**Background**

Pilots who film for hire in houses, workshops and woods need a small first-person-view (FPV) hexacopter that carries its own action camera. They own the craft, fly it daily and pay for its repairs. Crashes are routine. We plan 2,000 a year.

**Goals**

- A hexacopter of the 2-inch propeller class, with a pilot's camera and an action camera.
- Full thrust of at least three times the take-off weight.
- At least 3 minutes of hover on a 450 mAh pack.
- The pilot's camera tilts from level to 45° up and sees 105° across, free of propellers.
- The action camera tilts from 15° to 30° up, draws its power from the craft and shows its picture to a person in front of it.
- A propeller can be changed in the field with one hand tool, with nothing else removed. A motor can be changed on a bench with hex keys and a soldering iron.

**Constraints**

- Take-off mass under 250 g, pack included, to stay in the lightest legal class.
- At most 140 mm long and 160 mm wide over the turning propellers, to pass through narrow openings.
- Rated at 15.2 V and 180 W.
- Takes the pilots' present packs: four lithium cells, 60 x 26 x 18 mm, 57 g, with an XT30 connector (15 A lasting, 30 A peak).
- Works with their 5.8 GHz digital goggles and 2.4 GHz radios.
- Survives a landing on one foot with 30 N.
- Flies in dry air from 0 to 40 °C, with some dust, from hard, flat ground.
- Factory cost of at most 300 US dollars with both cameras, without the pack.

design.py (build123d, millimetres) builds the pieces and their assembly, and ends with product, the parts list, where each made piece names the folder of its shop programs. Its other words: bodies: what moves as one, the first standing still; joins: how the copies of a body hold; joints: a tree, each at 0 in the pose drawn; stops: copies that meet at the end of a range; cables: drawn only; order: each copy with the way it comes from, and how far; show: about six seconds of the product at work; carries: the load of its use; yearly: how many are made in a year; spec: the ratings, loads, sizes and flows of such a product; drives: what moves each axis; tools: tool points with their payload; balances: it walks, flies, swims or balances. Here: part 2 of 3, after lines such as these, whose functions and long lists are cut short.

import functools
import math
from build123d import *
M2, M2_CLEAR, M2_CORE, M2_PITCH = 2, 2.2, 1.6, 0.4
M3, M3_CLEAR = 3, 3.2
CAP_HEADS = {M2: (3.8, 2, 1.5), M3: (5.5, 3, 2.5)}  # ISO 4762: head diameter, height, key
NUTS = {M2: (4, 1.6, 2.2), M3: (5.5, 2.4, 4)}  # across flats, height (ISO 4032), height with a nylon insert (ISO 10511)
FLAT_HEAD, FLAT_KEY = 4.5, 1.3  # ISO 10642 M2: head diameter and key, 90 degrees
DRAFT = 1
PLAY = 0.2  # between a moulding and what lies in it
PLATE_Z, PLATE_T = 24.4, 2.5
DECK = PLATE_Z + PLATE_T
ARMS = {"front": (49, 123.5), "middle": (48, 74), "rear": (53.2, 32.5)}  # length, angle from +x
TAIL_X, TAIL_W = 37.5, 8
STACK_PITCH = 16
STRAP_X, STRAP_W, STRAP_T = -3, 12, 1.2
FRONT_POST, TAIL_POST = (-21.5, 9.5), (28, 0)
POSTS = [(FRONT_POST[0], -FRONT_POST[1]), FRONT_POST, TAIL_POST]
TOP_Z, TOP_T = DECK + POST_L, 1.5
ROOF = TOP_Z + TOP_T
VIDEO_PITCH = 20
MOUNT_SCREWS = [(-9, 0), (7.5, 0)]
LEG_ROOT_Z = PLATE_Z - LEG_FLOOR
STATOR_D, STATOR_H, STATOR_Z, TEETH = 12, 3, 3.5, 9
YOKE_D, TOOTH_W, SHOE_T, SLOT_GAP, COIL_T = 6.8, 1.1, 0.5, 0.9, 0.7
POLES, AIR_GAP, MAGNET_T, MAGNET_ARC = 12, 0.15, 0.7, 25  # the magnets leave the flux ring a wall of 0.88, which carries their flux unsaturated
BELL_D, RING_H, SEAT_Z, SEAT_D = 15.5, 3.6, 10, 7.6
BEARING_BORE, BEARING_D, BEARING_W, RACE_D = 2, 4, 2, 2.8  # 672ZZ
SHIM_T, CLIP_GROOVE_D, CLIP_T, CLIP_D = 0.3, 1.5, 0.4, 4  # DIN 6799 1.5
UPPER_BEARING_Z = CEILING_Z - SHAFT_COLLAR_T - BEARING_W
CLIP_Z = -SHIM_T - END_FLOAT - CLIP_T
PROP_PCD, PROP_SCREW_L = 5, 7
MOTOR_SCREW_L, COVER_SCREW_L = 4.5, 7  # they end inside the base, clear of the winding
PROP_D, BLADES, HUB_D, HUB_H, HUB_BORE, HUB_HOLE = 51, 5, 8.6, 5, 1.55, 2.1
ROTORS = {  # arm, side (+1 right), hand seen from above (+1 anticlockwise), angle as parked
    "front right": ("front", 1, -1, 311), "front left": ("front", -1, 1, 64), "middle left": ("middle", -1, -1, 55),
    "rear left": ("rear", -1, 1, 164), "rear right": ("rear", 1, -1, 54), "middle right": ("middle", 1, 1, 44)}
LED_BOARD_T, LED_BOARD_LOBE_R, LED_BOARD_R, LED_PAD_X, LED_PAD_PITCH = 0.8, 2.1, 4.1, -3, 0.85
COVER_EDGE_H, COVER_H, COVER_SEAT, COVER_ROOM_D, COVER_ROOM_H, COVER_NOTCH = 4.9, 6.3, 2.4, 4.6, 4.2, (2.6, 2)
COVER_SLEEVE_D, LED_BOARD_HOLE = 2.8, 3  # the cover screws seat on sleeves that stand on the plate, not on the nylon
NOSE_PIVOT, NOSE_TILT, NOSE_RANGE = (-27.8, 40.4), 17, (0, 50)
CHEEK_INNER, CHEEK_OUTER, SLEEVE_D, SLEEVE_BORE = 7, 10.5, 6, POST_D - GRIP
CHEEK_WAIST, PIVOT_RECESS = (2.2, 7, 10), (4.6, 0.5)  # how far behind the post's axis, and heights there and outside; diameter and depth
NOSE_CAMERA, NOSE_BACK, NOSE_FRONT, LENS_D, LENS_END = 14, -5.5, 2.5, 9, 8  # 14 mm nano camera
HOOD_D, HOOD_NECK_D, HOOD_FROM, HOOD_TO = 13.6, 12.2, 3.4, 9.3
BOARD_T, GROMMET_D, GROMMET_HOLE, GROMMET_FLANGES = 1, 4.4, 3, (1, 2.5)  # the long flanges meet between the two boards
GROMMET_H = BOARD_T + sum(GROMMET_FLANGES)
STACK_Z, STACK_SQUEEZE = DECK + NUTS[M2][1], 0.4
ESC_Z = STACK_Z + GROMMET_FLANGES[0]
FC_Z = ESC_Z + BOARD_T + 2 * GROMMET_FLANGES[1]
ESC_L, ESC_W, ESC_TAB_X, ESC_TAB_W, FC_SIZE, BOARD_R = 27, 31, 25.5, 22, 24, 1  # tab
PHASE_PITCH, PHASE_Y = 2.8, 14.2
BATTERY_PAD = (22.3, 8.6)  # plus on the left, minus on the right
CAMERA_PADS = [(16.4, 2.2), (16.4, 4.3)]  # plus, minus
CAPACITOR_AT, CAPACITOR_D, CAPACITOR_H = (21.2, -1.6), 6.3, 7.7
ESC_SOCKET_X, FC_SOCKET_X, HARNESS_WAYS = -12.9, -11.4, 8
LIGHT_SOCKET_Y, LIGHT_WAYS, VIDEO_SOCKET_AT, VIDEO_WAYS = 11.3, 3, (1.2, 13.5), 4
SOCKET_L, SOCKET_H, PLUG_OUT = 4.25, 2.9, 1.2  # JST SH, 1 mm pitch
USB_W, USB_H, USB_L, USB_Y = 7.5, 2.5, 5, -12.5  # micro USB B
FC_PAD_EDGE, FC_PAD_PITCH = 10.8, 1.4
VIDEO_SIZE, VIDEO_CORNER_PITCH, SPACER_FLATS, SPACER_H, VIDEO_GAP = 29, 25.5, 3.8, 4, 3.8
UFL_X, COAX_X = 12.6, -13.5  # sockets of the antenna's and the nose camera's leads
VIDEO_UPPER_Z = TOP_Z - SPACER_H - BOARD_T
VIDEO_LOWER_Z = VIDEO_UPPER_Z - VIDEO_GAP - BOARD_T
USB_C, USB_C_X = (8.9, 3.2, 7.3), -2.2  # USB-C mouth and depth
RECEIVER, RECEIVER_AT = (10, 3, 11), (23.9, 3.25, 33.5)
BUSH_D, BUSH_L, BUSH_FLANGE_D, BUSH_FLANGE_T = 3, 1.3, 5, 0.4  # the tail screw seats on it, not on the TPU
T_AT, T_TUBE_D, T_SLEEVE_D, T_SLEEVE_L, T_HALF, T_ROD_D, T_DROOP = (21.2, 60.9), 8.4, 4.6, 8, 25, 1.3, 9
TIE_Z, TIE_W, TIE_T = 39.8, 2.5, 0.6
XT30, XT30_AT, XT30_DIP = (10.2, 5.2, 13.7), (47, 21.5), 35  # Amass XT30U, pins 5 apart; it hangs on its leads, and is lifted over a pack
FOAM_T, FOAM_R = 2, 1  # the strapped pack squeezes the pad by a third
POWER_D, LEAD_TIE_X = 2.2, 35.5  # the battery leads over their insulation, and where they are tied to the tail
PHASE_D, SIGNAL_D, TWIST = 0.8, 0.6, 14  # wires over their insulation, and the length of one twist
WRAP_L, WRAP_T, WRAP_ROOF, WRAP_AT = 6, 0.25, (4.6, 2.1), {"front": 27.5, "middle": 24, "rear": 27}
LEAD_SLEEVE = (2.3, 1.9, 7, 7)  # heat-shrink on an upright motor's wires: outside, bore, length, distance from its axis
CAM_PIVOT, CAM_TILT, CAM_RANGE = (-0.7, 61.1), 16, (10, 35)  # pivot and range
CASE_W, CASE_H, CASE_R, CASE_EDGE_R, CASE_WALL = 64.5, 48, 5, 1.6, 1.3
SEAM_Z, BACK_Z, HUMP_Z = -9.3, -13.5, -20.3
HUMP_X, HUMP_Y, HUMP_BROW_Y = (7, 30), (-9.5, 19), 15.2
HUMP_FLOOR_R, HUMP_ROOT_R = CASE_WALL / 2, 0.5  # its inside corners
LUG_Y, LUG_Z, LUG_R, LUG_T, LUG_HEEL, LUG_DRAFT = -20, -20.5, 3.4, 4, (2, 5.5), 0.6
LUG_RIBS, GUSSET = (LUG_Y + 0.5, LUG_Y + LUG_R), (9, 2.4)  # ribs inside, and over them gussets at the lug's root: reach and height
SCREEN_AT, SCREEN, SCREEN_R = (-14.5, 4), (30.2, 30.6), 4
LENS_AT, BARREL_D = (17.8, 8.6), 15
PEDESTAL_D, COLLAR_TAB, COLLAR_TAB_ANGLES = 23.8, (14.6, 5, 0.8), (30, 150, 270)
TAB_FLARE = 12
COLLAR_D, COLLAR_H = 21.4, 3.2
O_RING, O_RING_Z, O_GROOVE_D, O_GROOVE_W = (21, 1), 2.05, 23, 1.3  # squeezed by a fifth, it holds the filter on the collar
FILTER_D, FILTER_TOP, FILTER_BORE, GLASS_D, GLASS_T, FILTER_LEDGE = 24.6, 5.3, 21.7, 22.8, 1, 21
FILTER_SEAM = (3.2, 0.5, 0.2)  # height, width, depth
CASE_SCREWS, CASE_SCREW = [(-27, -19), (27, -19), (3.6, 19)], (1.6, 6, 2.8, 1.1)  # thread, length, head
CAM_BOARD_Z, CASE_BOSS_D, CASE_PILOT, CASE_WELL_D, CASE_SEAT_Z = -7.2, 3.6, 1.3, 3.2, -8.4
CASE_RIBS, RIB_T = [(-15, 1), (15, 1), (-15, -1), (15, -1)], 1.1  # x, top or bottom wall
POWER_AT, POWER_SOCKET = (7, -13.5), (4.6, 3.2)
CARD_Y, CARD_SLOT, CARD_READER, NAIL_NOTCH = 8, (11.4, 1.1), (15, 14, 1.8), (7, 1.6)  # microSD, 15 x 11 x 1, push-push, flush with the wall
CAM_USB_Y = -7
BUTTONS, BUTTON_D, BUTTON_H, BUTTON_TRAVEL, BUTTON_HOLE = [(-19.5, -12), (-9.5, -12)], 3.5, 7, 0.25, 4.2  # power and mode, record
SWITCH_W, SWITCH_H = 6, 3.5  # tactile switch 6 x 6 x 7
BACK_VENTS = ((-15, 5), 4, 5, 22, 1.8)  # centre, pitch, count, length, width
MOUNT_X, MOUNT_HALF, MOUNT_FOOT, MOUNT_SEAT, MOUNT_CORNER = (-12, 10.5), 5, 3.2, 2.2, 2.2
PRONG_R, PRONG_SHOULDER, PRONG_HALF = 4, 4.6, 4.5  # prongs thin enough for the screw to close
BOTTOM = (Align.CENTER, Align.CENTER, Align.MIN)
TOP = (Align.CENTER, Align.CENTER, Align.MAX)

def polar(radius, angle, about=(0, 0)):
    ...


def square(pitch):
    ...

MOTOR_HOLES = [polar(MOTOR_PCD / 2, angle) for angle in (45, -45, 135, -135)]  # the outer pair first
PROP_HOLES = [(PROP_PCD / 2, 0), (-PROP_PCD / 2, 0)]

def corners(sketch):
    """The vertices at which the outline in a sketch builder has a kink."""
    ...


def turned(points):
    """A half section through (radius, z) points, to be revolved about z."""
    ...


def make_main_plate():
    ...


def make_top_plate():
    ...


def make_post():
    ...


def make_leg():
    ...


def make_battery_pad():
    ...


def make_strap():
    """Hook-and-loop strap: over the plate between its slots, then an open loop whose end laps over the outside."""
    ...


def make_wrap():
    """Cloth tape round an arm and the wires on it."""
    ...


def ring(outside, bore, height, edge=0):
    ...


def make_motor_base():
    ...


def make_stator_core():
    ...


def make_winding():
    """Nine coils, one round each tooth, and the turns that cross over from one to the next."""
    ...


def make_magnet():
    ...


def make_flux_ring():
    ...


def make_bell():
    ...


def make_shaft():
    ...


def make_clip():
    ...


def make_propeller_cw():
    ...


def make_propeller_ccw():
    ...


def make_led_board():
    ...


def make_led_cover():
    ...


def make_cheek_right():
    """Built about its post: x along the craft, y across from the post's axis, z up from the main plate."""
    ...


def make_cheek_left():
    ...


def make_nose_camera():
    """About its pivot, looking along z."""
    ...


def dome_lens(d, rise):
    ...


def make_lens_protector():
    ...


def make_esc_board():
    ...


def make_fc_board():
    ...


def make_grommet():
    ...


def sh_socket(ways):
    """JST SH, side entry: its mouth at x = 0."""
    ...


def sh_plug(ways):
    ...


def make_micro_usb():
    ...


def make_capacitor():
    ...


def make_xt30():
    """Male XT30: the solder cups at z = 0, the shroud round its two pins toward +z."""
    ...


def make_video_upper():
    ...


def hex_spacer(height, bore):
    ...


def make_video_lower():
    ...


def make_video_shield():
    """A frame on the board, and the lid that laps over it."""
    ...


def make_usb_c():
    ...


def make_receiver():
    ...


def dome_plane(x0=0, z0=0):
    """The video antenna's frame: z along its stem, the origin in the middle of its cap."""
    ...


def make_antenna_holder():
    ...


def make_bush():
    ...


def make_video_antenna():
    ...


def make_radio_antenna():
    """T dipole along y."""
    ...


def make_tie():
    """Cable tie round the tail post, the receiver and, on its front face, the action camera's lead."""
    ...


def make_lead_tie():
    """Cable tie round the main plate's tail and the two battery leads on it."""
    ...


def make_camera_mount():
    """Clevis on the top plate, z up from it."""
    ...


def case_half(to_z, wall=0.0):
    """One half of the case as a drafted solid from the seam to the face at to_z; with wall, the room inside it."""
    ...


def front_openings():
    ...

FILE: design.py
def side_ports():
    """What the wall beside the screen leaves open on both sides of the seam: the card's slot with its nail notch, and the USB socket's mouth."""
    with BuildPart() as ports:
        with BuildSketch(Plane.YZ.offset(-CASE_W / 2)):
            with Locations((CARD_Y, SEAM_Z)):
                Trapezoid(CARD_SLOT[0] + 1, CAM_BOARD_Z - SEAM_Z, 85, align=(Align.CENTER, Align.MIN))
                Trapezoid(*NAIL_NOTCH, 55, rotation=180, align=(Align.CENTER, Align.MIN))
            with Locations((CAM_USB_Y, SEAM_Z)):
                Trapezoid(USB_C[0] + 0.6, CAM_BOARD_Z + PLAY - SEAM_Z, 87, align=(Align.CENTER, Align.MIN))
                Trapezoid(USB_C[0] + 0.6, SEAM_Z - CAM_BOARD_Z + USB_C[1] + PLAY, 87, rotation=180, align=(Align.CENTER, Align.MIN))
        extrude(amount=CASE_WALL + PLAY)
    return ports.part


def make_camera_front():
    reach, width, height = COLLAR_TAB
    boss_z = CAM_BOARD_Z + BOARD_T
    with BuildPart() as shell:
        add(case_half(0))
        add(case_half(0, CASE_WALL), mode=Mode.SUBTRACT)
        with BuildSketch(Plane.XY.offset(-CASE_WALL)) as pedestal:
            with Locations(LENS_AT):
                Circle(PEDESTAL_D / 2)
                for angle in COLLAR_TAB_ANGLES:
                    with Locations(polar(reach - 3, angle)):
                        Trapezoid(width + 12 * math.tan(math.radians(TAB_FLARE)), 6, 90 - TAB_FLARE, rotation=angle - 90)
            fillet(corners(pedestal), 0.6)
        extrude(amount=CASE_WALL + height)
        with Locations(LENS_AT):
            Cylinder(COLLAR_D / 2, COLLAR_H, align=BOTTOM)
        chamfer(shell.edges().group_by(Axis.Z)[-1], 0.3)
        with Locations(LENS_AT):
            Cone(COLLAR_D / 2 - CASE_WALL - 0.05, COLLAR_D / 2 - CASE_WALL + 0.05, COLLAR_H, align=BOTTOM, mode=Mode.SUBTRACT)
        with Locations(*[(x, y, boss_z) for x, y in CASE_SCREWS]):
            Cone(CASE_BOSS_D / 2 - 0.1, CASE_BOSS_D / 2, -boss_z - CASE_WALL, align=BOTTOM)
            Cone(CASE_PILOT / 2 + 0.03, CASE_PILOT / 2 - 0.03, -boss_z - CASE_WALL, align=BOTTOM, mode=Mode.SUBTRACT)
        extrude(front_openings(), 2 * CASE_WALL, both=True, mode=Mode.SUBTRACT)
        add(side_ports(), mode=Mode.SUBTRACT)
    return shell.part


def hump(wall=0.0):
    """The bulge of the back cover behind the lens; with wall, the room inside it."""
    (x0, x1), (y0, y1) = HUMP_X, HUMP_Y
    start, lean = BACK_Z + CASE_WALL, 0.2
    with BuildPart() as bulge:
        for z, top, inset in ((start, y1, wall), (BACK_Z - 1.8 + wall / 2, y1 - lean, wall + lean / 2), (HUMP_Z + wall, HUMP_BROW_Y + wall * 0.7, wall + lean)):
            with BuildSketch(Plane.XY.offset(z)):
                with Locations(((x0 + x1) / 2, (y0 + top) / 2)):
                    RectangleRounded(x1 - x0 - 2 * inset, top - y0 - 2 * inset, 2 - wall)
        loft(ruled=True)
        if wall:
            fillet(bulge.faces().sort_by(Axis.Z)[0].edges(), HUMP_FLOOR_R)
    return bulge.part


def lug():
    """The eye on the back cover that the mount's prongs clamp; its heel stops on the mount's floor."""
    pivot, root, lean = (LUG_Y, LUG_Z), BACK_Z + CASE_WALL, math.tan(math.radians(LUG_DRAFT))
    sole = polar(CAM_PIVOT[1] - ROOF - MOUNT_FOOT, 180 + CAM_RANGE[1], pivot)
    heel = [polar(along, 270 + CAM_RANGE[1], sole) for along in LUG_HEEL]
    with BuildPart() as eye:
        with BuildSketch(Plane.YZ):
            with Locations(pivot):
                Circle(LUG_R)
            Polygon((LUG_Y - LUG_R - 0.1, root), polar(LUG_R, 182, pivot), *heel, polar(1.5, 20, heel[1]), polar(LUG_R, -25, pivot), (LUG_Y + 3 * LUG_R, root), align=None)
        extrude(amount=LUG_T, both=True)
        with BuildSketch(Plane.XZ):
            flank = [(LUG_T / 2 + lean * (z - LUG_Z - LUG_R / 2), z) for z in (LUG_Z - 3 * LUG_R, root)]
            Polygon(*flank, *[(-x, z) for x, z in reversed(flank)], align=None)
        extrude(amount=CASE_H, both=True, mode=Mode.INTERSECT)
    return eye.part


def screw_well():
    """The room for a case screw, from the back cover's outside to the board."""
    with BuildPart() as well:
        revolve(turned([(0, BACK_Z), (CASE_WELL_D / 2 + 0.05, BACK_Z), (CASE_WELL_D / 2 - 0.05, CASE_SEAT_Z), (CASE_SCREW[0] / 2 + 0.1, CASE_SEAT_Z), (CASE_SCREW[0] / 2 + 0.1, CAM_BOARD_Z), (0, CAM_BOARD_Z)]), Axis.Z)
    return well.part


def make_camera_back():
    floor = BACK_Z + CASE_WALL
    centre, pitch, count, length, width = BACK_VENTS
    with BuildPart() as cover:
        add(case_half(BACK_Z))
        add(hump())
        fillet(cover.faces().filter_by(Plane.XY).sort_by(Axis.Z)[1].inner_wires()[0].edges(), HUMP_ROOT_R)
        add(lug())
        for y in LUG_RIBS:
            with BuildSketch(Plane.XZ.offset(-y)):
                Polygon((-GUSSET[0], BACK_Z), (-LUG_T / 2, BACK_Z - GUSSET[1]), (LUG_T / 2, BACK_Z - GUSSET[1]), (GUSSET[0], BACK_Z), align=None)
            extrude(amount=RIB_T / 2, both=True)
        with Locations(Location((0, LUG_Y, LUG_Z), (0, 90, 0))):
            Cylinder(M3_CLEAR / 2, 2 * LUG_T, mode=Mode.SUBTRACT)
        add(case_half(BACK_Z, CASE_WALL), mode=Mode.SUBTRACT)
        add(hump(CASE_WALL), mode=Mode.SUBTRACT)
        with Locations(*[(x, y, floor) for x, y in CASE_SCREWS]):
            Cone(CASE_WELL_D / 2 + 1.1, CASE_WELL_D / 2 + 1, CAM_BOARD_Z - floor, align=BOTTOM)
        with Locations(*CASE_SCREWS):
            add(screw_well(), mode=Mode.SUBTRACT)
        for inset, depth, top in ((0.85, 1.5, SEAM_Z + 1.2), (0, 1, SEAM_Z)):  # ribs that locate the front shell, and their ties to the wall
            with BuildSketch(Plane.XY.offset(floor)):
                with Locations(*[(x, side * (CASE_H / 2 - CASE_WALL - inset)) for x, side in CASE_RIBS]):
                    Rectangle(RIB_T, depth)
            extrude(amount=top - floor, taper=DRAFT)
        with BuildSketch(Plane.XY.offset(floor)):  # ribs that spread the lug's load over the wall
            with Locations(*[(0, y) for y in LUG_RIBS]):
                Rectangle(CASE_W / 2 + 8, RIB_T)
        extrude(amount=SEAM_Z - floor, taper=DRAFT)
        with BuildSketch(Plane.XY.offset(BACK_Z)):
            with Locations(centre):
                with GridLocations(pitch, 0, count, 1):
                    SlotOverall(length, width, rotation=90)
            with Locations(POWER_AT):
                RectangleRounded(POWER_SOCKET[0] + 0.6, POWER_SOCKET[1] + 0.6, 0.4)
            with Locations(*BUTTONS):
                Circle(BUTTON_HOLE / 2)
        extrude(amount=CASE_WALL, mode=Mode.SUBTRACT)
        add(side_ports(), mode=Mode.SUBTRACT)
    return cover.part


def make_filter_ring():
    r, z0, edge = FILTER_D / 2, COLLAR_TAB[2], 0.2
    ledge = FILTER_TOP - 0.3 - GLASS_T
    with BuildPart() as filter_ring:
        revolve(turned([(FILTER_BORE / 2 + edge, z0), (r - edge, z0), (r, z0 + edge), (r, FILTER_TOP - edge), (r - edge, FILTER_TOP), (GLASS_D / 2 + 0.05, FILTER_TOP), (GLASS_D / 2 + 0.05, ledge),
                        (FILTER_LEDGE / 2, ledge), (FILTER_LEDGE / 2, COLLAR_H + 0.2), (FILTER_BORE / 2, COLLAR_H + 0.2), (FILTER_BORE / 2, z0 + edge)]), Axis.Z)
        with Locations((0, 0, O_RING_Z)):
            Cylinder(O_GROOVE_D / 2, O_GROOVE_W, mode=Mode.SUBTRACT)
        seam_z, seam_w, seam_depth = FILTER_SEAM
        revolve(turned([(r - seam_depth, seam_z), (r, seam_z), (r, seam_z + seam_w), (r - seam_depth, seam_z + seam_w)]), Axis.Z, mode=Mode.SUBTRACT)
    return filter_ring.part


def make_o_ring():
    with BuildPart() as o_ring:
        Torus(sum(O_RING) / 2, O_RING[1] / 2)
    return o_ring.part


def make_filter_glass():
    with BuildPart() as glass:
        Cylinder(GLASS_D / 2, GLASS_T, align=BOTTOM)
    return glass.part


def make_screen():
    with BuildPart() as screen:
        with BuildSketch():
            RectangleRounded(SCREEN[0] - 2 * PLAY, SCREEN[1] - 2 * PLAY, SCREEN_R - PLAY)
        extrude(amount=-CASE_WALL)
        chamfer(screen.faces().sort_by(Axis.Z)[-1].edges(), 0.2)
        with BuildSketch(Plane.XY.offset(-CASE_WALL)):
            RectangleRounded(SCREEN[0] + 1.2, SCREEN[1] + 1.6, SCREEN_R)
        extrude(amount=-1.6)
    return screen.part


def make_screen_flex():
    with BuildPart() as flex:
        with Locations((4, -SCREEN[1] / 2 - 2.8, -CASE_WALL - 0.6)):
            Box(15, 4, 0.2)
            with Locations((0, -1.9)):  # down to the main board
                Box(15, 0.2, -CAM_BOARD_Z - BOARD_T - CASE_WALL - 0.6, align=TOP)
    return flex.part


def make_camera_lens():
    """Lens barrel, sensor block and heat spreader, about the optical axis."""
    with BuildPart() as lens:
        revolve(turned([(0, 2.2), (BARREL_D / 2 - 1.5, 1.6), (BARREL_D / 2 - 1.5, 2.4), (BARREL_D / 2, 2.4), (BARREL_D / 2, -CASE_WALL), (BARREL_D / 2 + 2, -CASE_WALL), (BARREL_D / 2 + 2, -3), (BARREL_D / 2, -3), (BARREL_D / 2, -6), (0, -6)]), Axis.Z)
        with Locations((0, -0.5, -6)):
            Box(17, 16, 6, align=TOP)
        with Locations((0, -5, -12)):
            Box(17, 18, 5, align=TOP)
    return lens.part


def make_camera_board():
    with BuildPart() as board:
        with BuildSketch():
            RectangleRounded(CASE_W - 4.6, CASE_H - 5, 3)
            with Locations((LENS_AT[0] + 5, LENS_AT[1] + 2)):
                Rectangle(30, 32, mode=Mode.SUBTRACT)
        extrude(amount=BOARD_T)
        with Locations(*CASE_SCREWS):
            Hole(CASE_SCREW[0] / 2 + 0.1)
        with Locations((-6, 5, 0)):
            Box(16, 24, 2.6, align=TOP)  # processor and memory under their shield
        with Locations((14, -12, BOARD_T)):
            Box(16, 10, 1.8, align=BOTTOM)  # power stage
        with Locations((PLAY + CASE_WALL - CASE_W / 2, CARD_Y, -CARD_READER[2] / 2)):
            Box(*CARD_READER, align=(Align.MIN, Align.CENTER, Align.CENTER))
            Box(CARD_READER[0] - CASE_WALL - PLAY, *CARD_SLOT, align=(Align.MIN, Align.CENTER, Align.CENTER), mode=Mode.SUBTRACT)
        with Locations(Location((PLAY - CASE_W / 2, CAM_USB_Y, -USB_C[1]), (0, 0, -90))):
            add(make_usb_c())
        with Locations((*POWER_AT, 0)):
            Box(*POWER_SOCKET, CAM_BOARD_Z - BACK_Z, align=TOP)  # socket with the lead's plug
    return board.part


def make_switch():
    with BuildPart() as switch:
        Box(SWITCH_W, SWITCH_W, SWITCH_H, align=BOTTOM)
        with GridLocations(0, 4.5, 1, 2):
            Box(SWITCH_W + 3, 0.7, 0.3, align=BOTTOM)  # terminals
        with Locations((0, 0, SWITCH_H)):
            Hole(BUTTON_D / 2 + 0.1, 0.8 + BUTTON_TRAVEL)
    return switch.part


def make_button():
    with BuildPart() as button:
        with Locations((0, 0, BUTTON_H)):
            Cylinder(BUTTON_D / 2, BUTTON_H - SWITCH_H + 0.8, align=TOP)
        chamfer(button.edges().sort_by(Axis.Z)[-1], 0.15)
    return button.part


# ---------------------------------------------------------------- screws

@functools.cache
def cap_screw(d, length):
    head, height, key = CAP_HEADS[d]
    with BuildPart() as screw:
        revolve(turned([(0, -length), (0.38 * d, -length), (d / 2, 0.12 * d - length), (d / 2, 0), (head / 2, 0), (head / 2, 0.9 * height), (head / 2 - 0.1 * height, height), (0, height)]), Axis.Z)
        with BuildSketch(Plane.XY.offset(height)):
            RegularPolygon(key / 2, 6, major_radius=False)
        extrude(amount=-0.55 * height, mode=Mode.SUBTRACT)
    return screw.part


def flat_screw(length):
    with BuildPart() as screw:
        revolve(turned([(0, -length), (0.4 * M2, -length), (M2 / 2, 0.1 * M2 - length), (M2 / 2, (M2 - FLAT_HEAD) / 2), (FLAT_HEAD / 2, 0), (0, 0)]), Axis.Z)
        with BuildSketch():
            RegularPolygon(FLAT_KEY / 2, 6, major_radius=False)
        extrude(amount=-0.9, mode=Mode.SUBTRACT)
    return screw.part


def nut(d):
    flats, height, _ = NUTS[d]
    with BuildPart() as body:
        with BuildSketch():
            RegularPolygon(flats / 2, 6, major_radius=False)
        extrude(amount=height)
        revolve(turned([(d / 2, 0), (flats / 2, 0), (0.6 * flats, 0.06 * flats), (0.6 * flats, height - 0.06 * flats), (flats / 2, height), (d / 2, height)]), Axis.Z, mode=Mode.INTERSECT)
    return body.part


def lock_nut(d):
    flats, height, overall = NUTS[d]
    with BuildPart() as body:
        add(nut(d))
        revolve(turned([(d / 2, height), (0.47 * flats, height), (0.47 * flats, overall - 0.07 * flats), (0.4 * flats, overall), (d / 2, overall)]), Axis.Z)
    return body.part


def make_case_screw():
    d, length, head, height = CASE_SCREW
    with BuildPart() as screw:
        revolve(turned([(0, -length), (d / 4, -length), (d / 2, 0.6 - length), (d / 2, 0), (head / 2, 0), (head / 2, height / 2), (head / 3, height), (0, height)]), Axis.Z)
        with Locations((0, 0, height)):
            for turn in (0, 90):
                Box(1.5, 0.4, 1.4, rotation=(0, 0, turn), mode=Mode.SUBTRACT)
    return screw.part


# ---------------------------------------------------------------- places

FLIP = Rot(180, 0, 0)


def arm_place(rotor, z=0):
    """On a rotor's axis, with x pointing out along its arm."""
    arm, side, _, _ = ROTORS[rotor]
    return Rot(0, 0, side * ARMS[arm][1]) * Pos(ARMS[arm][0], 0, z)


def hangs(rotor):
    return ROTORS[rotor][0] == "middle"


def stator_place(rotor):
    return arm_place(rotor, PLATE_Z) * FLIP if hangs(rotor) else arm_place(rotor, DECK)


def rotor_place(rotor):
    return Pos(stator_place(rotor).position) * Rot(0, 0, ROTORS[rotor][3]) * (FLIP if hangs(rotor) else Pos())


def prop_place(rotor):
    """A hanging motor carries its propeller the same way up as the others."""
    return rotor_place(rotor) * (Pos(0, 0, SEAT_Z + HUB_H) * FLIP if hangs(rotor) else Pos(0, 0, SEAT_Z))


def facing_forward(pivot, tilt):
    ahead, up = polar(1, tilt)
    return Location(Plane((pivot[0], 0, pivot[1]), x_dir=(0, -1, 0), z_dir=(-ahead, 0, up)))


CORNER, MIDDLE = [r for r in ROTORS if not hangs(r)], [r for r in ROTORS if hangs(r)]
NOSE = facing_forward(NOSE_PIVOT, NOSE_TILT)
CAM = facing_forward(CAM_PIVOT, CAM_TILT) * Pos(0, -LUG_Y, -LUG_Z)
PLUG = Location(Plane((XT30_AT[0], 0, XT30_AT[1]), x_dir=(0, -1, 0), z_dir=(polar(1, XT30_DIP)[0], 0, -polar(1, XT30_DIP)[1])))
SOCKETS = [Pos(ESC_SOCKET_X, 0, ESC_Z + BOARD_T), Pos(FC_SOCKET_X, 0, FC_Z + BOARD_T)]
LIGHT_SOCKETS = {side: Pos(0, side * LIGHT_SOCKET_Y, FC_Z) * Rot(0, 0, -90 * side) * FLIP for side in (-1, 1)}
VIDEO_SOCKET = Pos(*VIDEO_SOCKET_AT, VIDEO_LOWER_Z) * Rot(0, 0, -90) * FLIP
SWITCHES = [CAM * Pos(x, y, CAM_BOARD_Z) * FLIP for x, y in BUTTONS]

if __name__ == "__main__":
    leg, post, wrap, grommet = make_leg(), make_post(), make_wrap(), make_grommet()
    base, core, winding, bell, flux_ring, magnet, shaft, clip = make_motor_base(), make_stator_core(), make_winding(), make_bell(), make_flux_ring(), make_magnet(), make_shaft(), make_clip()
    outer_ring, inner_ring, shim = ring(BEARING_D, RACE_D + 0.1, BEARING_W, 0.08), ring(RACE_D, BEARING_BORE, BEARING_W), ring(RACE_D, BEARING_BORE + 0.05, SHIM_T)
    prop_cw, prop_ccw, led_board, led_cover = make_propeller_cw(), make_propeller_ccw(), make_led_board(), make_led_cover()
    nut_m2, lock_nut_m2, spacer, stack_screw, case_screw = nut(M2), lock_nut(M2), hex_spacer(SPACER_H, M2_CLEAR), flat_screw(16), make_case_screw()
    socket, plug, light_socket, light_plug = sh_socket(HARNESS_WAYS), sh_plug(HARNESS_WAYS), sh_socket(LIGHT_WAYS), sh_plug(LIGHT_WAYS)
    sleeve, cover_sleeve, switch, button = ring(*LEAD_SLEEVE[:3]), ring(COVER_SLEEVE_D, M2_CLEAR, COVER_SEAT), make_switch(), make_button()
    assembly = Compound(children=[
        Pos(0, 0, PLATE_Z) * make_main_plate(),  # Main plate-1
        Pos(0, 0, TOP_Z) * make_top_plate(),  # Top plate-1
        *[Pos(x, y, DECK) * post for x, y in POSTS],  # Post
        *[Pos(x, y, PLATE_Z) * FLIP * cap_screw(M2, 6) for x, y in POSTS[:2]],  # Post screw
        *[Pos(x, y, ROOF) * cap_screw(M2, 6) for x, y in POSTS[:2]],  # Post screw
        Pos(*TAIL_POST, ROOF + BUSH_L + BUSH_FLANGE_T) * cap_screw(M2, 6),  # Post screw-5
        Pos(*TAIL_POST, PLATE_Z) * FLIP * flat_screw(7),  # Tail screw-1
        Pos(*TAIL_POST, ROOF) * make_bush(),  # Holder bush-1
        *[arm_place(r) * leg for r in CORNER],  # Leg
        Pos(STRAP_X, 0, 0) * make_strap(),  # Battery strap-1
        Pos(0, 0, PLATE_Z - FOAM_T) * make_battery_pad(),  # Battery pad-1
        *[arm_place(r, PLATE_Z) * Pos(WRAP_AT[ROTORS[r][0]] - ARMS[ROTORS[r][0]][0], 0, 0) * wrap for r in ROTORS],  # Wire wrap
        *[stator_place(r) * base for r in ROTORS],  # Motor base
        *[stator_place(r) * Pos(0, 0, STATOR_Z) * core for r in ROTORS],  # Stator core
        *[stator_place(r) * Pos(0, 0, STATOR_Z) * winding for r in ROTORS],  # Stator winding
        *[stator_place(r) * Pos(-LEAD_SLEEVE[3], 0, LEAD_SLEEVE[0] / 2) * Rot(0, -90, 0) * sleeve for r in CORNER],  # Lead sleeve
        *[stator_place(r) * Pos(0, 0, z) * outer_ring for r in ROTORS for z in (0, UPPER_BEARING_Z)],  # Bearing outer ring
        *[rotor_place(r) * Pos(0, 0, z) * inner_ring for r in ROTORS for z in (0, UPPER_BEARING_Z)],  # Bearing inner ring
        *[rotor_place(r) * Pos(0, 0, -SHIM_T) * shim for r in ROTORS],  # Shim
        *[rotor_place(r) * shaft for r in ROTORS],  # Shaft
        *[rotor_place(r) * Pos(0, 0, CLIP_Z) * clip for r in ROTORS],  # E-clip
        *[rotor_place(r) * bell for r in ROTORS],  # Bell
        *[rotor_place(r) * Pos(0, 0, STATOR_Z) * flux_ring for r in ROTORS],  # Flux ring
        *[rotor_place(r) * Rot(0, 0, k * 360 / POLES) * Pos(0, 0, STATOR_Z) * magnet for r in ROTORS for k in range(POLES)],  # Magnet
        *[prop_place(r) * prop_cw for r in ROTORS if ROTORS[r][2] < 0],  # Propeller CW
        *[prop_place(r) * prop_ccw for r in ROTORS if ROTORS[r][2] > 0],  # Propeller CCW
        *[rotor_place(r) * Pos(x, y, SEAT_Z + HUB_H) * cap_screw(M2, PROP_SCREW_L) for r in ROTORS for x, y in PROP_HOLES],  # Propeller screw
        *[arm_place(r, LEG_ROOT_Z) * Pos(x, y) * FLIP * cap_screw(M2, 6) for r in CORNER for x, y in MOTOR_HOLES[:2]],  # Leg screw
        *[arm_place(r, PLATE_Z) * Pos(x, y) * FLIP * cap_screw(M2, MOTOR_SCREW_L) for r in CORNER for x, y in MOTOR_HOLES[2:]],  # Motor screw
        *[arm_place(r, DECK) * led_board for r in MIDDLE],  # LED board
        *[arm_place(r, DECK) * led_cover for r in MIDDLE],  # LED cover
        *[arm_place(r, DECK) * Pos(x, y) * cover_sleeve for r in MIDDLE for x, y in MOTOR_HOLES],  # Cover sleeve
        *[arm_place(r, DECK + COVER_SEAT) * Pos(x, y) * cap_screw(M2, COVER_SCREW_L) for r in MIDDLE for x, y in MOTOR_HOLES],  # Cover screw
        Pos(*POSTS[0], DECK) * make_cheek_left(),  # Cheek left-1
        Pos(*POSTS[1], DECK) * make_cheek_right(),  # Cheek right-1
        NOSE * make_nose_camera(),  # Nose camera-1
        NOSE * Pos(0, 0, LENS_END - 0.6) * dome_lens(LENS_D - 2.5, 1),  # Nose lens-1
        NOSE * Pos(0, 0, HOOD_FROM) * make_lens_protector(),  # Lens protector-1
        *[NOSE * Rot(0, 90 * side, 0) * Pos(0, 0, CHEEK_OUTER - PIVOT_RECESS[1]) * cap_screw(M2, 6) for side in (1, -1)],  # Pivot screw
        *[Pos(x, y, PLATE_Z) * FLIP * stack_screw for x, y in square(STACK_PITCH)],  # Stack screw
        *[Pos(x, y, DECK) * nut_m2 for x, y in square(STACK_PITCH)],  # Stack nut
        *[Pos(x, y, STACK_Z + 2 * GROMMET_H - STACK_SQUEEZE) * lock_nut_m2 for x, y in square(STACK_PITCH)],  # Stack lock nut
        *[Pos(x, y) * place * grommet for place in (Pos(0, 0, STACK_Z), Pos(0, 0, STACK_Z + 2 * GROMMET_H) * FLIP) for x, y in square(STACK_PITCH)],  # Grommet
        Pos(0, 0, ESC_Z) * make_esc_board(),  # Speed controller-1
        Pos(0, 0, FC_Z) * make_fc_board(),  # Flight controller-1
        *[place * socket for place in SOCKETS],  # Harness socket
        *[place * plug for place in SOCKETS],  # Harness plug
        *[place * light_socket for place in LIGHT_SOCKETS.values()],  # Light socket
        *[place * light_plug for place in LIGHT_SOCKETS.values()],  # Light plug
        VIDEO_SOCKET * sh_socket(VIDEO_WAYS),  # Video socket-1
        VIDEO_SOCKET * sh_plug(VIDEO_WAYS),  # Video plug-1
        Pos(0, USB_Y, FC_Z + BOARD_T) * make_micro_usb(),  # Micro USB socket-1
        Pos(*CAPACITOR_AT, ESC_Z + BOARD_T) * make_capacitor(),  # Capacitor-1
        PLUG * make_xt30(),  # Battery plug-1
        Pos(RECEIVER_AT) * make_receiver(),  # Receiver-1
        Pos(0, 0, VIDEO_UPPER_Z) * make_video_upper(),  # Video upper board-1
        Pos(0, 0, VIDEO_LOWER_Z) * make_video_lower(),  # Video lower board-1
        Pos(0, 0, VIDEO_LOWER_Z + BOARD_T) * make_video_shield(),  # Video shield-1
        Pos(USB_C_X, -VIDEO_SIZE / 2 - 0.5, VIDEO_UPPER_Z + BOARD_T) * make_usb_c(),  # USB-C socket-1

        *[Pos(x, y, TOP_Z - SPACER_H) * spacer for x, y in square(VIDEO_PITCH)],  # Video spacer
        *[Pos(x, y, ROOF) * cap_screw(M2, 10) for x, y in square(VIDEO_PITCH)],  # Video screw
        Pos(*TAIL_POST, ROOF) * make_antenna_holder(),  # Antenna holder-1
        Location(dome_plane()) * make_video_antenna(),  # Video antenna-1
        Pos(T_AT[0], 0, T_AT[1]) * make_radio_antenna(),  # Radio antenna-1
        Pos(*TAIL_POST, TIE_Z) * make_tie(),  # Cable tie-1
        Pos(LEAD_TIE_X, 0, PLATE_Z) * make_lead_tie(),  # Lead tie-1
        Pos(0, 0, ROOF) * make_camera_mount(),  # Camera mount-1
        *[Pos(x, y, ROOF + MOUNT_SEAT) * cap_screw(M2, 7) for x, y in MOUNT_SCREWS],  # Mount screw
        *[Pos(x, y, TOP_Z) * FLIP * lock_nut_m2 for x, y in MOUNT_SCREWS],  # Mount nut
        Pos(CAM_PIVOT[0], -PRONG_HALF, CAM_PIVOT[1]) * Rot(90, 0, 0) * cap_screw(M3, 14),  # Clamp screw-1
        Pos(CAM_PIVOT[0], PRONG_HALF, CAM_PIVOT[1]) * Rot(-90, 0, 0) * lock_nut(M3),  # Clamp nut-1
        CAM * make_camera_front(),  # Camera front shell-1
        CAM * make_camera_back(),  # Camera back cover-1
        CAM * Pos(*SCREEN_AT) * make_screen(),  # Screen-1
        CAM * Pos(*SCREEN_AT) * make_screen_flex(),  # Screen flex-1
        CAM * Pos(*LENS_AT) * make_camera_lens(),  # Camera lens-1
        CAM * Pos(0, 0, CAM_BOARD_Z) * make_camera_board(),  # Camera board-1
        *[place * switch for place in SWITCHES],  # Camera switch
        *[place * button for place in SWITCHES],  # Camera button
        *[CAM * Pos(x, y, CASE_SEAT_Z) * FLIP * case_screw for x, y in CASE_SCREWS],  # Case screw
        CAM * Pos(*LENS_AT) * make_filter_ring(),  # Filter ring-1
        CAM * Pos(*LENS_AT, O_RING_Z) * make_o_ring(),  # Filter O-ring-1
        CAM * Pos(*LENS_AT, FILTER_TOP - 0.3 - GLASS_T) * make_filter_glass(),  # Filter glass-1
    ])


# ---------------------------------------------------------------- product

def made(folder, material, finish, **more):
    return {"folder": folder, "material": material, "finish": finish, **more}


def bought(name, material, finish, grams, **more):
    return {"bought": name, "material": material, "finish": finish, "grams": grams, **more}


def standard(name):
    return {"bought": name, "finish": "blackened steel"}


def patched(length, patch="thread-locking"):
    """An M2 cap screw with a locking patch, as sold for motors and propellers."""
    return bought(f"socket cap screw M2 x {length} with {patch} patch", "steel", "blackened steel", round(0.15 + 0.02 * length, 2),
                  threads=[{"male": True, "d": M2, "pitch": M2_PITCH, "from": [0, 0, 0], "to": [0, 0, -length]}])


def tapped(start, end):
    return {"male": False, "d": M2, "pitch": M2_PITCH, "from": start, "to": end}


PLATE = "aluminium 7075-T6"
SOFT = "TPU"
NYLON = "PA6"
STATOR = "wound stator 1203, 9 slots, 4850 rpm/V, 17.4 V, 7 A"
BEARING = "ball bearing 672ZZ, 2 x 4 x 2"
VIDEO = "digital video transmitter, bare, 5.8 GHz, 7.4 to 26.4 V, 700 mW"
NOSE_UNIT = "FPV camera, nano 14 mm, digital"
SWITCH = "tactile switch 6 x 6 x 7, surface mount, 3.5 N"
DISPLAY = "colour LCD 1.4 inch with cover glass and flex"
PIECES = {
    "Main plate": made("main_plate", PLATE, "black anodised"),
    "Top plate": made("top_plate", PLATE, "black anodised"),
    "Post": made("post", "aluminium 6061-T6", "#7c7c80 anodised"),
    "Leg": made("leg", "PA6", "#48484b plastic"),
    "Battery pad": made("battery_pad", "foam", "black rubber"),
    "Motor base": made("motor_base", "aluminium 7075-T6", "polished aluminium"),
    "Bell": made("bell", "aluminium 7075-T6", "polished aluminium"),
    "Flux ring": made("flux_ring", "free-cutting steel 11SMnPb30", "chrome"),
    "Shaft": made("shaft", "stainless steel 420", "stainless steel"),
    "Propeller CW": made("propeller_cw", NYLON, "#26242c plastic"),
    "Propeller CCW": made("propeller_ccw", NYLON, "#26242c plastic"),
    "LED board": made("led_board", "FR4", "white plastic"),
    "LED cover": made("led_cover", "PA6", "#dcdcdc plastic"),
    "Cheek left": made("cheek_left", SOFT, "#6e6e70 plastic"),
    "Cheek right": made("cheek_right", SOFT, "#6e6e70 plastic"),
    "Lens protector": made("lens_protector", SOFT, "#a9a9ab plastic"),
    "Antenna holder": made("antenna_holder", SOFT, "#6e6e70 plastic"),
    "Camera mount": made("camera_mount", "PA12", "#4c4c4e plastic"),
    "Speed controller": made("speed_controller", "FR4", "black plastic"),
    "Flight controller": made("flight_controller", "FR4", "black plastic"),
    "Camera front shell": made("camera_front", "ABS", "#3c3d40 plastic"),
    "Camera back cover": made("camera_back", "ABS", "#3c3d40 plastic"),
    "Filter ring": made("filter_ring", "aluminium 6061-T6", "black anodised"),
    "Stator core": bought(STATOR, "electrical steel", "dark grey paint", 1.1),
    "Stator winding": bought(STATOR, "copper", "copper", 0.7),
    "Lead sleeve": bought(STATOR, "PVC", "black plastic", 0.01),
    "Magnet": bought(f"arc magnet N52H, 3 x 3 x {MAGNET_T}", "neodymium", "nickel", 0.045),
    "Bearing outer ring": bought(BEARING, "bearing steel", "steel", 0.07),
    "Bearing inner ring": bought(BEARING, "bearing steel", "steel", 0.04),
    "Shim": bought("shim washer 2 x 2.8 x 0.3", "brass", "brass", 0.007),
    "E-clip": standard("DIN6799 1.5"),
    "Post screw": patched(6),
    "Tail screw": bought("countersunk socket screw M2 x 7 with thread-locking patch", "steel", "blackened steel", 0.2,
                         threads=[{"male": True, "d": M2, "pitch": M2_PITCH, "from": [0, 0, (M2 - FLAT_HEAD) / 2], "to": [0, 0, -7]}]),
    "Leg screw": patched(6),
    "Pivot screw": patched(6, "nylon"),  # it locks by friction: an adhesive would crack the nose camera's ABS case
    "Motor screw": patched(MOTOR_SCREW_L),
    "Mount screw": patched(7),
    "Propeller screw": patched(PROP_SCREW_L),
    "Cover screw": patched(COVER_SCREW_L),
    "Cover sleeve": bought("stainless steel tube 2.8 x 0.3, cut to 2.4", "stainless steel", "stainless steel", 0.045),
    "Video screw": patched(10),
    "Stack screw": standard("ISO10642 M2x16"),
    "Clamp screw": standard("ISO4762 M3x14"),
    "Stack nut": standard("ISO4032 M2"),
    "Stack lock nut": standard("ISO10511 M2"),  # each screw stands 3.3 into its M2 lock nut, and so through the tallest that are sold (2.8)
    "Mount nut": standard("ISO10511 M2"),
    "Clamp nut": standard("ISO10511 M3"),
    "Case screw": bought("thread-forming screw 1.6 x 6, pan head", "steel", "blackened steel", 0.12,
                         threads=[{"male": True, "d": CASE_SCREW[0], "pitch": -0.67, "from": [0, 0, 0], "to": [0, 0, -CASE_SCREW[1]]}]),
    "Grommet": bought("stack grommet M2, 4.4 x 4.5", "silicone", "black rubber", 0.06),
    "Video spacer": bought("hexagon spacer M2 x 4, nylon", "nylon", "black plastic", 0.04),
    "Battery strap": bought("hook-and-loop battery strap 12 x 160", "fabric", "black fabric", 1.6),
    "Wire wrap": bought("cloth tape 6 wide", "fabric", "black fabric", 0.04),
    "Cable tie": bought("cable tie 2.5 x 100, nylon", "nylon", "black plastic", 0.05),
    "Lead tie": bought("cable tie 2.5 x 100, nylon", "nylon", "black plastic", 0.05),
    "Holder bush": bought("flanged spacer for M2, 3 x 1.3, flange 5", "steel", "blackened steel", 0.08),
    "Filter O-ring": {"bought": "ORING 21x1", "finish": "black rubber"},
    "Nose camera": bought(NOSE_UNIT, "ABS", "black plastic", 3.3,
                          threads=[tapped([side * NOSE_CAMERA / 2, 0, 0], [side * (NOSE_CAMERA / 2 - 3.5), 0, 0]) for side in (1, -1)]),
    "Nose lens": bought(NOSE_UNIT, "glass", "#14181e plastic", 0.2),
    "Harness socket": bought("JST SH socket, 8 ways, side entry", "nylon", "#2c2c2e plastic", 0.15),
    "Harness plug": bought("JST SH plug, 8 ways", "nylon", "#2c2c2e plastic", 0.08),
    "Light socket": bought("JST SH socket, 3 ways, side entry", "nylon", "#2c2c2e plastic", 0.07),
    "Light plug": bought("JST SH plug, 3 ways", "nylon", "#2c2c2e plastic", 0.04),
    "Video plug": bought("JST SH plug, 4 ways", "nylon", "#2c2c2e plastic", 0.05),
    "Micro USB socket": bought("micro USB B socket", "stainless steel", "steel", 0.25),
    "Capacitor": bought("electrolytic capacitor 220 uF 25 V, low ESR, 6.3 x 7.7", "aluminium", "black plastic", 0.6),
    "Battery plug": bought("XT30 plug, male, 15 A, 30 A peak", "nylon", "yellow plastic", 1),
    "Receiver": bought("ExpressLRS receiver 2.4 GHz, 5 V, in heat-shrink sleeve", "FR4", "#b8b8b8 plastic", 0.6),
    "Radio antenna": bought("T dipole antenna 2.4 GHz, U.FL", "PVC", "#2a1c1c plastic", 0.6, flexible=True),
    "Video upper board": bought(VIDEO, "FR4", "#26282a plastic", 4.2),
    "Video lower board": bought(VIDEO, "FR4", "#26282a plastic", 4.4,
                                threads=[tapped([x, y, BOARD_T + VIDEO_GAP], [x, y, BOARD_T]) for x, y in square(VIDEO_PITCH)]),
    "Video shield": bought(VIDEO, "nickel silver", "steel", 2.2),
    "USB-C socket": bought(VIDEO, "stainless steel", "steel", 0.6),
    "Video socket": bought(VIDEO, "nylon", "#2c2c2e plastic", 0.09),
    "Video antenna": bought("circular-polarised antenna 5.8 GHz, U.FL", "ABS", "#1c1c1e plastic", 2.2),
    "Screen": bought(DISPLAY, "glass", "#08090c plastic", 6.5),
    "Screen flex": bought(DISPLAY, "polyimide", "#a5561c plastic", 0.1),
    "Camera lens": bought("lens and image sensor module, 23 MP", "ABS", "black plastic", 15),
    "Camera board": bought("action camera main board with power stage, card reader and USB-C, 7 to 26 V, 6 W", "FR4", "#1c1e1c plastic", 17),
    "Camera switch": bought(SWITCH, "PA6", "black plastic", 0.25),
    "Camera button": bought(SWITCH, "POM", "#58595c plastic", 0.06),
    "Filter glass": bought("ND32 filter glass 22.8 x 1", "glass", "#a8622a plastic", 1),
}


def copies(piece, count, first=1):
    return [f"{piece}-{k}" for k in range(first, first + count)]


def share(piece, rotor, each=1, among=tuple(ROTORS)):
    """The copies of a piece that belong to one rotor."""
    return copies(piece, each, among.index(rotor) * each + 1)


def one(piece, rotor, among=tuple(ROTORS)):
    return share(piece, rotor, 1, among)[0]


def propeller_of(rotor):
    hand = ROTORS[rotor][2]
    return one("Propeller CCW" if hand > 0 else "Propeller CW", rotor, [r for r in ROTORS if ROTORS[r][2] == hand])


def spot(place, x=0, y=0, z=0):
    return [round(v, 2) for v in (place * Pos(x, y, z)).position]


def way(place, x, y, z):
    return [round(v, 3) for v in ((place * Pos(x, y, z)).position - place.position).normalized()]


BODIES = {
    "frame": ["Main plate-1"],
    **{f"{r} rotor": [one("Bell", r), one("Flux ring", r), one("Shaft", r), one("E-clip", r), propeller_of(r), *share("Magnet", r, POLES), one("Shim", r),
                      *share("Bearing inner ring", r, 2), *share("Propeller screw", r, 2)] for r in ROTORS},
    "nose camera": ["Nose camera-1", "Nose lens-1", "Lens protector-1", *copies("Pivot screw", 2)],
    "action camera": ["Camera front shell-1", "Camera back cover-1", "Screen-1", "Screen flex-1", "Camera lens-1", "Camera board-1", "Filter ring-1", "Filter O-ring-1", "Filter glass-1",
                      *copies("Camera switch", 2), *copies("Case screw", 3)],
    "power button": ["Camera button-1"],
    "record button": ["Camera button-2"],
}

JOINS = [
    *[[magnet, one("Flux ring", r), "glue"] for r in ROTORS for magnet in share("Magnet", r, POLES)],
    *[[one(a, r), one(b, r), how] for r in ROTORS for a, b, how in (("Flux ring", "Bell", "glue"), ("Shaft", "Bell", "press"), ("Stator core", "Motor base", "glue"))],
    *[[outer, one("Motor base", r), "press"] for r in ROTORS for outer in share("Bearing outer ring", r, 2)],
    *[[inner, one("Shaft", r), "press"] for r in ROTORS for inner in share("Bearing inner ring", r, 2)],  # a push fit, size on size, between collar and clip
    *[[one("Wire wrap", r), "Main plate-1", "tie"] for r in ROTORS],
    *[[tube, one("LED cover", r, MIDDLE), "press"] for r in MIDDLE for tube in share("Cover sleeve", r, 4, MIDDLE)],  # a push fit, size on size
    ["Battery pad-1", "Main plate-1", "glue"], ["Lens protector-1", "Nose camera-1", "press"], ["Cheek left-1", "Post-1", "press"], ["Cheek right-1", "Post-2", "press"],
    ["Lead tie-1", "Main plate-1", "tie"],
    ["Harness socket-1", "Speed controller-1", "solder"], ["Capacitor-1", "Speed controller-1", "solder"],
    ["Harness socket-2", "Flight controller-1", "solder"], ["Micro USB socket-1", "Flight controller-1", "solder"],
    *[[socket, "Flight controller-1", "solder"] for socket in copies("Light socket", 2)], *[[switch, "Camera board-1", "solder"] for switch in copies("Camera switch", 2)],
    *[[f"{lead} plug-{k + 1}", f"{lead} socket-{k + 1}", "press"] for lead, count in (("Harness", 2), ("Light", 2), ("Video", 1)) for k in range(count)],  # plugged in by hand
    ["Cable tie-1", "Post-3", "tie"], ["Cable tie-1", "Receiver-1", "tie"], ["Video antenna-1", "Antenna holder-1", "press"], ["Radio antenna-1", "Antenna holder-1", "press"],
    ["Screen-1", "Camera front shell-1", "glue"], ["Camera lens-1", "Camera front shell-1", "glue"],
    ["Filter O-ring-1", "Filter ring-1", "press"], ["Filter O-ring-1", "Camera front shell-1", "press"], ["Filter glass-1", "Filter ring-1", "glue"],
]

JOINTS = [
    *[{"name": r, "type": "hinge", "on": "frame", "moves": f"{r} rotor", "at": spot(stator_place(r)), "axis": [0, 0, ROTORS[r][2]]} for r in ROTORS],
    {"name": "nose tilt", "type": "hinge", "on": "frame", "moves": "nose camera", "at": spot(NOSE), "axis": [0, 1, 0], "range": [end - NOSE_TILT for end in NOSE_RANGE], "holds_by": ["Cheek left-1", "Nose camera-1"]},
    {"name": "camera tilt", "type": "hinge", "on": "frame", "moves": "action camera", "at": [CAM_PIVOT[0], 0, CAM_PIVOT[1]], "axis": [0, 1, 0], "range": [end - CAM_TILT for end in CAM_RANGE],
     "holds_by": ["Camera mount-1", "Camera back cover-1"]},
    *[{"name": name, "type": "slide", "on": "action camera", "moves": f"{name} button", "at": spot(place), "axis": way(place, 0, 0, -1), "range": [0, BUTTON_TRAVEL]} for name, place in zip(("power", "record"), SWITCHES)],
]

# 4850 rpm/V gives 1.97 mN m an ampere and 73,700 rpm at 15.2 V; the winding bears 4 A for good and 7 A in bursts.
DRIVES = [{"joint": r, "by": [one("Stator core", r), one("Flux ring", r)], "rated": 0.0079, "peak": 0.0138, "speed": 442000, "brake": False} for r in ROTORS]

UP, DOWN, AHEAD, ASTERN, LEFT, RIGHT = [0, 0, 1], [0, 0, -1], [-1, 0, 0], [1, 0, 0], [0, -1, 0], [0, 1, 0]


def put(names, side=None, travel=20):
    names = [names] if isinstance(names, str) else names
    return {"put": names, "from": side, "travel": travel} if side else {"put": names}


def motor_steps(r):
    bell_side, foot_side = (DOWN, UP) if hangs(r) else (UP, DOWN)
    outer, inner = share("Bearing outer ring", r, 2), share("Bearing inner ring", r, 2)
    stator = [one("Stator core", r), one("Stator winding", r), *([] if hangs(r) else [one("Lead sleeve", r, CORNER)])]
    return [  # a glued bell is balanced with putty under its crown before it goes in
        {"group": f"{r} bell", "steps": [put(one("Bell", r)), put(one("Shaft", r), foot_side), put(one("Flux ring", r), foot_side), put(share("Magnet", r, POLES), foot_side)]},
        {"group": f"{r} motor", "steps": [put(one("Motor base", r)), put([outer[0], inner[0]], foot_side), put([outer[1], inner[1]], bell_side), put(stator, bell_side),
                                          put(f"@{r} bell", bell_side), put(one("Shim", r), foot_side), put(one("E-clip", r), way(rotor_place(r), -1, 0, 0), 12)]},
        put(f"@{r} motor", bell_side),
        *([put(one("LED board", r, MIDDLE), UP), put(one("LED cover", r, MIDDLE), UP), put(share("Cover sleeve", r, 4, MIDDLE), UP), put(share("Cover screw", r, 4, MIDDLE), UP)] if hangs(r) else
          [put(share("Motor screw", r, 2, CORNER), DOWN), put(one("Leg", r, CORNER), DOWN), put(share("Leg screw", r, 2, CORNER), DOWN, 10)])]


FACE, REAR = way(CAM, 0, 0, 1), way(CAM, 0, 0, -1)
ORDER = [
    put("Main plate-1"), put(copies("Stack screw", 4), DOWN), put(copies("Stack nut", 4), UP), put(copies("Post", 3), UP), put([*copies("Post screw", 2), "Tail screw-1"], DOWN),
    put("Battery pad-1", DOWN), {"put": ["Battery strap-1"], "in_place": "threaded"},
    *[step for r in ROTORS for step in motor_steps(r)],
    {"group": "speed controller", "steps": [put("Speed controller-1"), put(["Harness socket-1", "Capacitor-1"], UP), put(copies("Grommet", 4), UP)]},
    # The motors', the battery's and the action camera's leads are soldered from above, while the board lies open, and then taped and tied down.
    put("@speed controller", UP, 30), put("Battery plug-1", way(PLUG, 0, 0, 1)), {"put": copies("Wire wrap", 6), "in_place": "wound"}, {"put": ["Lead tie-1"], "in_place": "tied"},
    {"group": "flight controller", "steps": [put("Flight controller-1"), put(["Harness socket-2", "Micro USB socket-1"], UP), put(copies("Light socket", 2), DOWN), put(copies("Grommet", 4, 5), UP)]},
    put("@flight controller", UP, 30), put(copies("Stack lock nut", 4), UP), put(copies("Harness plug", 2), AHEAD, 15), put("Light plug-1", LEFT, 8), put("Light plug-2", RIGHT, 8),
    put("Receiver-1", UP), {"put": ["Cable tie-1"], "in_place": "tied"},
    {"group": "nose", "steps": [put(["Nose camera-1", "Nose lens-1"]), put("Lens protector-1", way(NOSE, 0, 0, 1)), put("Cheek left-1", LEFT), put("Cheek right-1", RIGHT), put("Pivot screw-1", LEFT), put("Pivot screw-2", RIGHT)]},
    put("@nose", UP, 30),
    {"group": "top deck", "steps": [put("Top plate-1"), put("Camera mount-1", UP), put(copies("Mount screw", 2), UP), put(copies("Mount nut", 2), DOWN), put(copies("Video spacer", 4), DOWN),
                                    put(["Video upper board-1", "Video lower board-1", "Video shield-1", "USB-C socket-1", "Video socket-1"], DOWN), put(copies("Video screw", 4), UP)]},
    # The nose camera's lead is long enough to be plugged in before the deck comes down; the video antenna's is pressed on through the top plate's window.
    put("@top deck", UP, 30), put(copies("Post screw", 2, 3), UP), put("Video plug-1", RIGHT, 8), put("Antenna holder-1", UP), put("Holder bush-1", UP), put("Post screw-5", UP),
    put("Video antenna-1", way(Location(dome_plane()), 0, 0, 1)), put("Radio antenna-1", LEFT, 35),
    *[step for r in ROTORS for side in [DOWN if hangs(r) else UP] for step in (put(propeller_of(r), side, 8), put(share("Propeller screw", r, 2), side, 8))],
    {"group": "filter", "steps": [put("Filter ring-1"), put("Filter O-ring-1", REAR), put("Filter glass-1", FACE)]},
    {"group": "camera board", "steps": [put("Camera board-1"), *[put([f"Camera switch-{k}", f"Camera button-{k}"], REAR) for k in (1, 2)]]},
    {"group": "action camera", "steps": [put("Camera front shell-1"), put(["Screen-1", "Screen flex-1"], REAR), put("Camera lens-1", REAR), put("@camera board", REAR), put("Camera back cover-1", REAR),
                                         put(copies("Case screw", 3), REAR), put("@filter", FACE)]},
    put("@action camera", UP, 30), put("Clamp screw-1", LEFT), put("Clamp nut-1", RIGHT),
]


def lead(d, colour, points, start=None, end=None, bodies=None, ways=None):
    """A wire through points; it leaves and arrives along start and end, and passes the points listed in ways along those."""
    points = [Vector(*p) for p in points]
    legs = [(b - a).normalized() for a, b in zip(points, points[1:])]
    ways = [Vector(*(ways or {}).get(k, w)) for k, w in enumerate([start or legs[0], *(a + b for a, b in zip(legs, legs[1:])), end or legs[-1]])]
    return {"d": d, "finish": f"{colour} rubber",
            "through": [[(bodies or {}).get(k, "frame"), [round(v, 2) for v in p], [round(v, 3) for v in w.normalized()]] for k, (p, w) in enumerate(zip(points, ways))]}


def along_arm(rotor, radius, aft, z):
    """A point so far out along a rotor's arm, and so far toward the arm's rear edge."""
    arm, side, _, _ = ROTORS[rotor]
    return spot(Rot(0, 0, side * ARMS[arm][1]), radius, -side * aft, z)


def strand(rotor, k, d, stations, until):
    """Wire k of three that are twisted together through stations (radius, aft, z); at radius until they lie in a fixed order."""
    return [along_arm(rotor, radius, aft + across, z + up) for radius, aft, z in stations for across, up in [polar(0.6 * d, 210 - 120 * k + 360 * (radius - until) / TWIST)]]


def phase_pad(rotor, k):
    """Where phase k of a motor is soldered: nine pads along each side of the speed controller."""
    arm, side, _, _ = ROTORS[rotor]
    return (3 * list(ARMS).index(arm) + k - 4) * PHASE_PITCH, side * PHASE_Y


def phase_wire(rotor, k):
    arm, side, _, _ = ROTORS[rotor]
    length, inner, lying = ARMS[arm][0], WRAP_AT[arm] - WRAP_L / 2, DECK + 1.05
    exit_z = STATOR_Z - COIL_T - PHASE_D / 2
    x, y = phase_pad(rotor, k)
    if hangs(rotor):
        first = [along_arm(rotor, length - 4.8, 0.85 * (k - 1), PLATE_Z - exit_z)]
        stations = [(length - 9, 0.8, PLATE_Z - 1.7), (length - 12, 3.3, PLATE_Z - 1.2), (length - 14.5, 4.7, PLATE_Z + 1.25), (length - 17, 3.4, DECK + 1.2), (inner + WRAP_L + 0.5, 1.2, lying), (inner + WRAP_L / 2, 1.1, lying), (inner, 1.1, lying)]
    else:
        first = [along_arm(rotor, length - 4.8, 0.85 * (k - 1), DECK + exit_z)]
        stations = [(inner + n * TWIST / 6, 0, lying) for n in range(int((length - LEAD_SLEEVE[3] - 1 - inner) / TWIST * 6), -1, -1)]
    middle, z = strand(rotor, k, PHASE_D, stations, inner), ESC_Z + BOARD_T + PHASE_D / 2
    if arm == "rear":  # round the board's corner; the wire of the foremost pad runs outermost
        out = 2 - k
        rise = [(17.2, side * (12.5 + 0.6 * out), z - 1.9), (13.9, side * (13.7 + 1.3 * out), z), *[(x + 2.8, side * (15.4 + 0.5 * out), z)] * (out > 0)]
    else:
        rise = [(x + (middle[-1][0] - x) / 5, side * (PHASE_Y + 1.7), z)]
    return lead(PHASE_D, "black", first + middle + rise + [(x, y, z)], way(arm_place(rotor), -1, 0, 0 if hangs(rotor) else -0.35))


def led_wire(rotor, k):
    """Both leads are wired alike: the plug's pin 1 to the LED's data pad, 2 to 5 V, 3 to ground."""
    side, inner, lying = ROTORS[rotor][1], WRAP_AT["middle"] - WRAP_L / 2, DECK + 0.85
    length, (x, y, z) = ARMS["middle"][0], spot(LIGHT_SOCKETS[side], -PLUG_OUT, side * (1 - k), SOCKET_H / 2)
    first = [along_arm(rotor, length - out, LED_PAD_PITCH * (k - 1), DECK + LED_BOARD_T + SIGNAL_D / 2) for out in (-LED_PAD_X, 6.5)]
    stations = [(inner + n * TWIST / 6, -1.1 if n < 6 else -0.5, lying) for n in range(7, -1, -1)]
    return lead(SIGNAL_D, "black", first + strand(rotor, k, SIGNAL_D, stations, inner) + [(x + 2.2, side * 16.8, z - 2.4), (x, y, z)], end=(0, -side, 0))


def harness_wire(k):
    y, low, high = k - (HARNESS_WAYS - 1) / 2, ESC_Z + BOARD_T + SOCKET_H / 2, FC_Z + BOARD_T + SOCKET_H / 2
    points = [(ESC_SOCKET_X - PLUG_OUT, y, low), (ESC_SOCKET_X - PLUG_OUT - (high - low) / 2.4, y, (low + high) / 2), (FC_SOCKET_X - PLUG_OUT, y, high)]
    return lead(SIGNAL_D, "red" if k == 0 else "black", points, AHEAD, ASTERN)


def battery_lead(side, colour):
    (x, pad_y), y, high, low = BATTERY_PAD, side * (TAIL_W - POWER_D) / 2, ESC_Z + BOARD_T + POWER_D / 2, DECK + POWER_D / 2
    points = [(x - 1, side * (pad_y + 0.4), high), (ESC_TAB_X - 0.5, side * (pad_y - 1.4), high), (LEAD_TIE_X, y, low), (TAIL_X + 1, y, low - 0.3), spot(PLUG, -side * 2.5)]
    return lead(POWER_D, colour, points, end=way(PLUG, 0, 0, 1), ways={1: (1, -side / 2, 0), 2: ASTERN, 3: (1, 0, -0.25)})


def camera_lead(k, colour):
    """From the speed controller's tab, up under the receiver's tie, which takes its pull, and through the top plate's window."""
    (x, y), side, tied = CAMERA_PADS[k], 2 * k - 1, RECEIVER_AT[0] - (RECEIVER[0] + PHASE_D) / 2
    points = [(x, y, ESC_Z + BOARD_T), (tied, y, TIE_Z), (tied, y, TIE_Z + TIE_W), (x + side * 0.5, -2.4, TOP_Z - 1), (x + side * 0.5 - 0.6, -2.4, ROOF + 1), (13 + side * 0.4, side * 0.6 - 5, 61),
              spot(CAM, POWER_AT[0] - side, POWER_AT[1], BACK_Z)]
    return lead(PHASE_D, colour, points, UP, FACE, {len(points) - 1: "action camera"}, dict.fromkeys((1, 2, 3), UP))


def fc_pad(side, k):
    """The row of pads along the flight controller's rear edge: the video unit's on the left, the receiver's on the right."""
    return FC_PAD_EDGE, side * (0.9 + k * FC_PAD_PITCH)


def video_wire(k, colour):
    """In a slack loop over the flight controller, from its pad to the plug on the video unit's right."""
    (x, y), z, high = fc_pad(-1, k), FC_Z + BOARD_T + SIGNAL_D / 2, VIDEO_LOWER_Z - 0.7 - 0.6 * (k % 2)
    lane, plug = -4 - 0.7 * (k // 2), spot(VIDEO_SOCKET, -PLUG_OUT, 1.5 - k, SOCKET_H / 2)
    points = [(x, y, z), (6.5, y + 0.2, z + 1), (2.5, -6.5 - 0.5 * k, high), (-1, -9.3 - 0.7 * (k // 2), high), (lane, -5, high), (lane, plug[1], high), ((lane + plug[0]) / 2, plug[1] + (plug[0] - lane) / 2, high), plug]
    return lead(SIGNAL_D, colour, points, AHEAD, LEFT, ways={4: RIGHT, 5: RIGHT})


def nose_lead():
    """The nose camera's coaxial bundle: one and a half loose turns between the camera and the stack give it 60 mm."""
    first, second, side, low, high, r = -18.3, -17.1, 7.6, 40.3, 50.6, 4
    points = [spot(NOSE, 0, 3, NOSE_BACK), (first, side - r, low), (first, side, (low + high) / 2), (first, side - r - 1, high), (first, r + 1 - side, high), (-17.7, -side, (low + high) / 2),
              (second, r + 1 - side, low + 0.4), (second, side - r, low + 0.4), (second, side, low + 0.4 + r), (second, side - r, low + 0.4 + 2 * r), (COAX_X, 0, VIDEO_UPPER_Z + BOARD_T + 0.8)]
    return lead(1.2, "black", points, way(NOSE, 0, 0, -1), ASTERN, {0: "nose camera"}, dict(enumerate((RIGHT, UP, LEFT, LEFT, DOWN, RIGHT, RIGHT, UP, LEFT), 1)))


def receiver_wire(k, colour):
    z = FC_Z + BOARD_T + SIGNAL_D / 2
    return lead(SIGNAL_D, colour, [(*fc_pad(1, k), z), (RECEIVER_AT[0] - RECEIVER[0] / 2, RECEIVER_AT[1], z + 1.5 - k)], ASTERN, ASTERN)
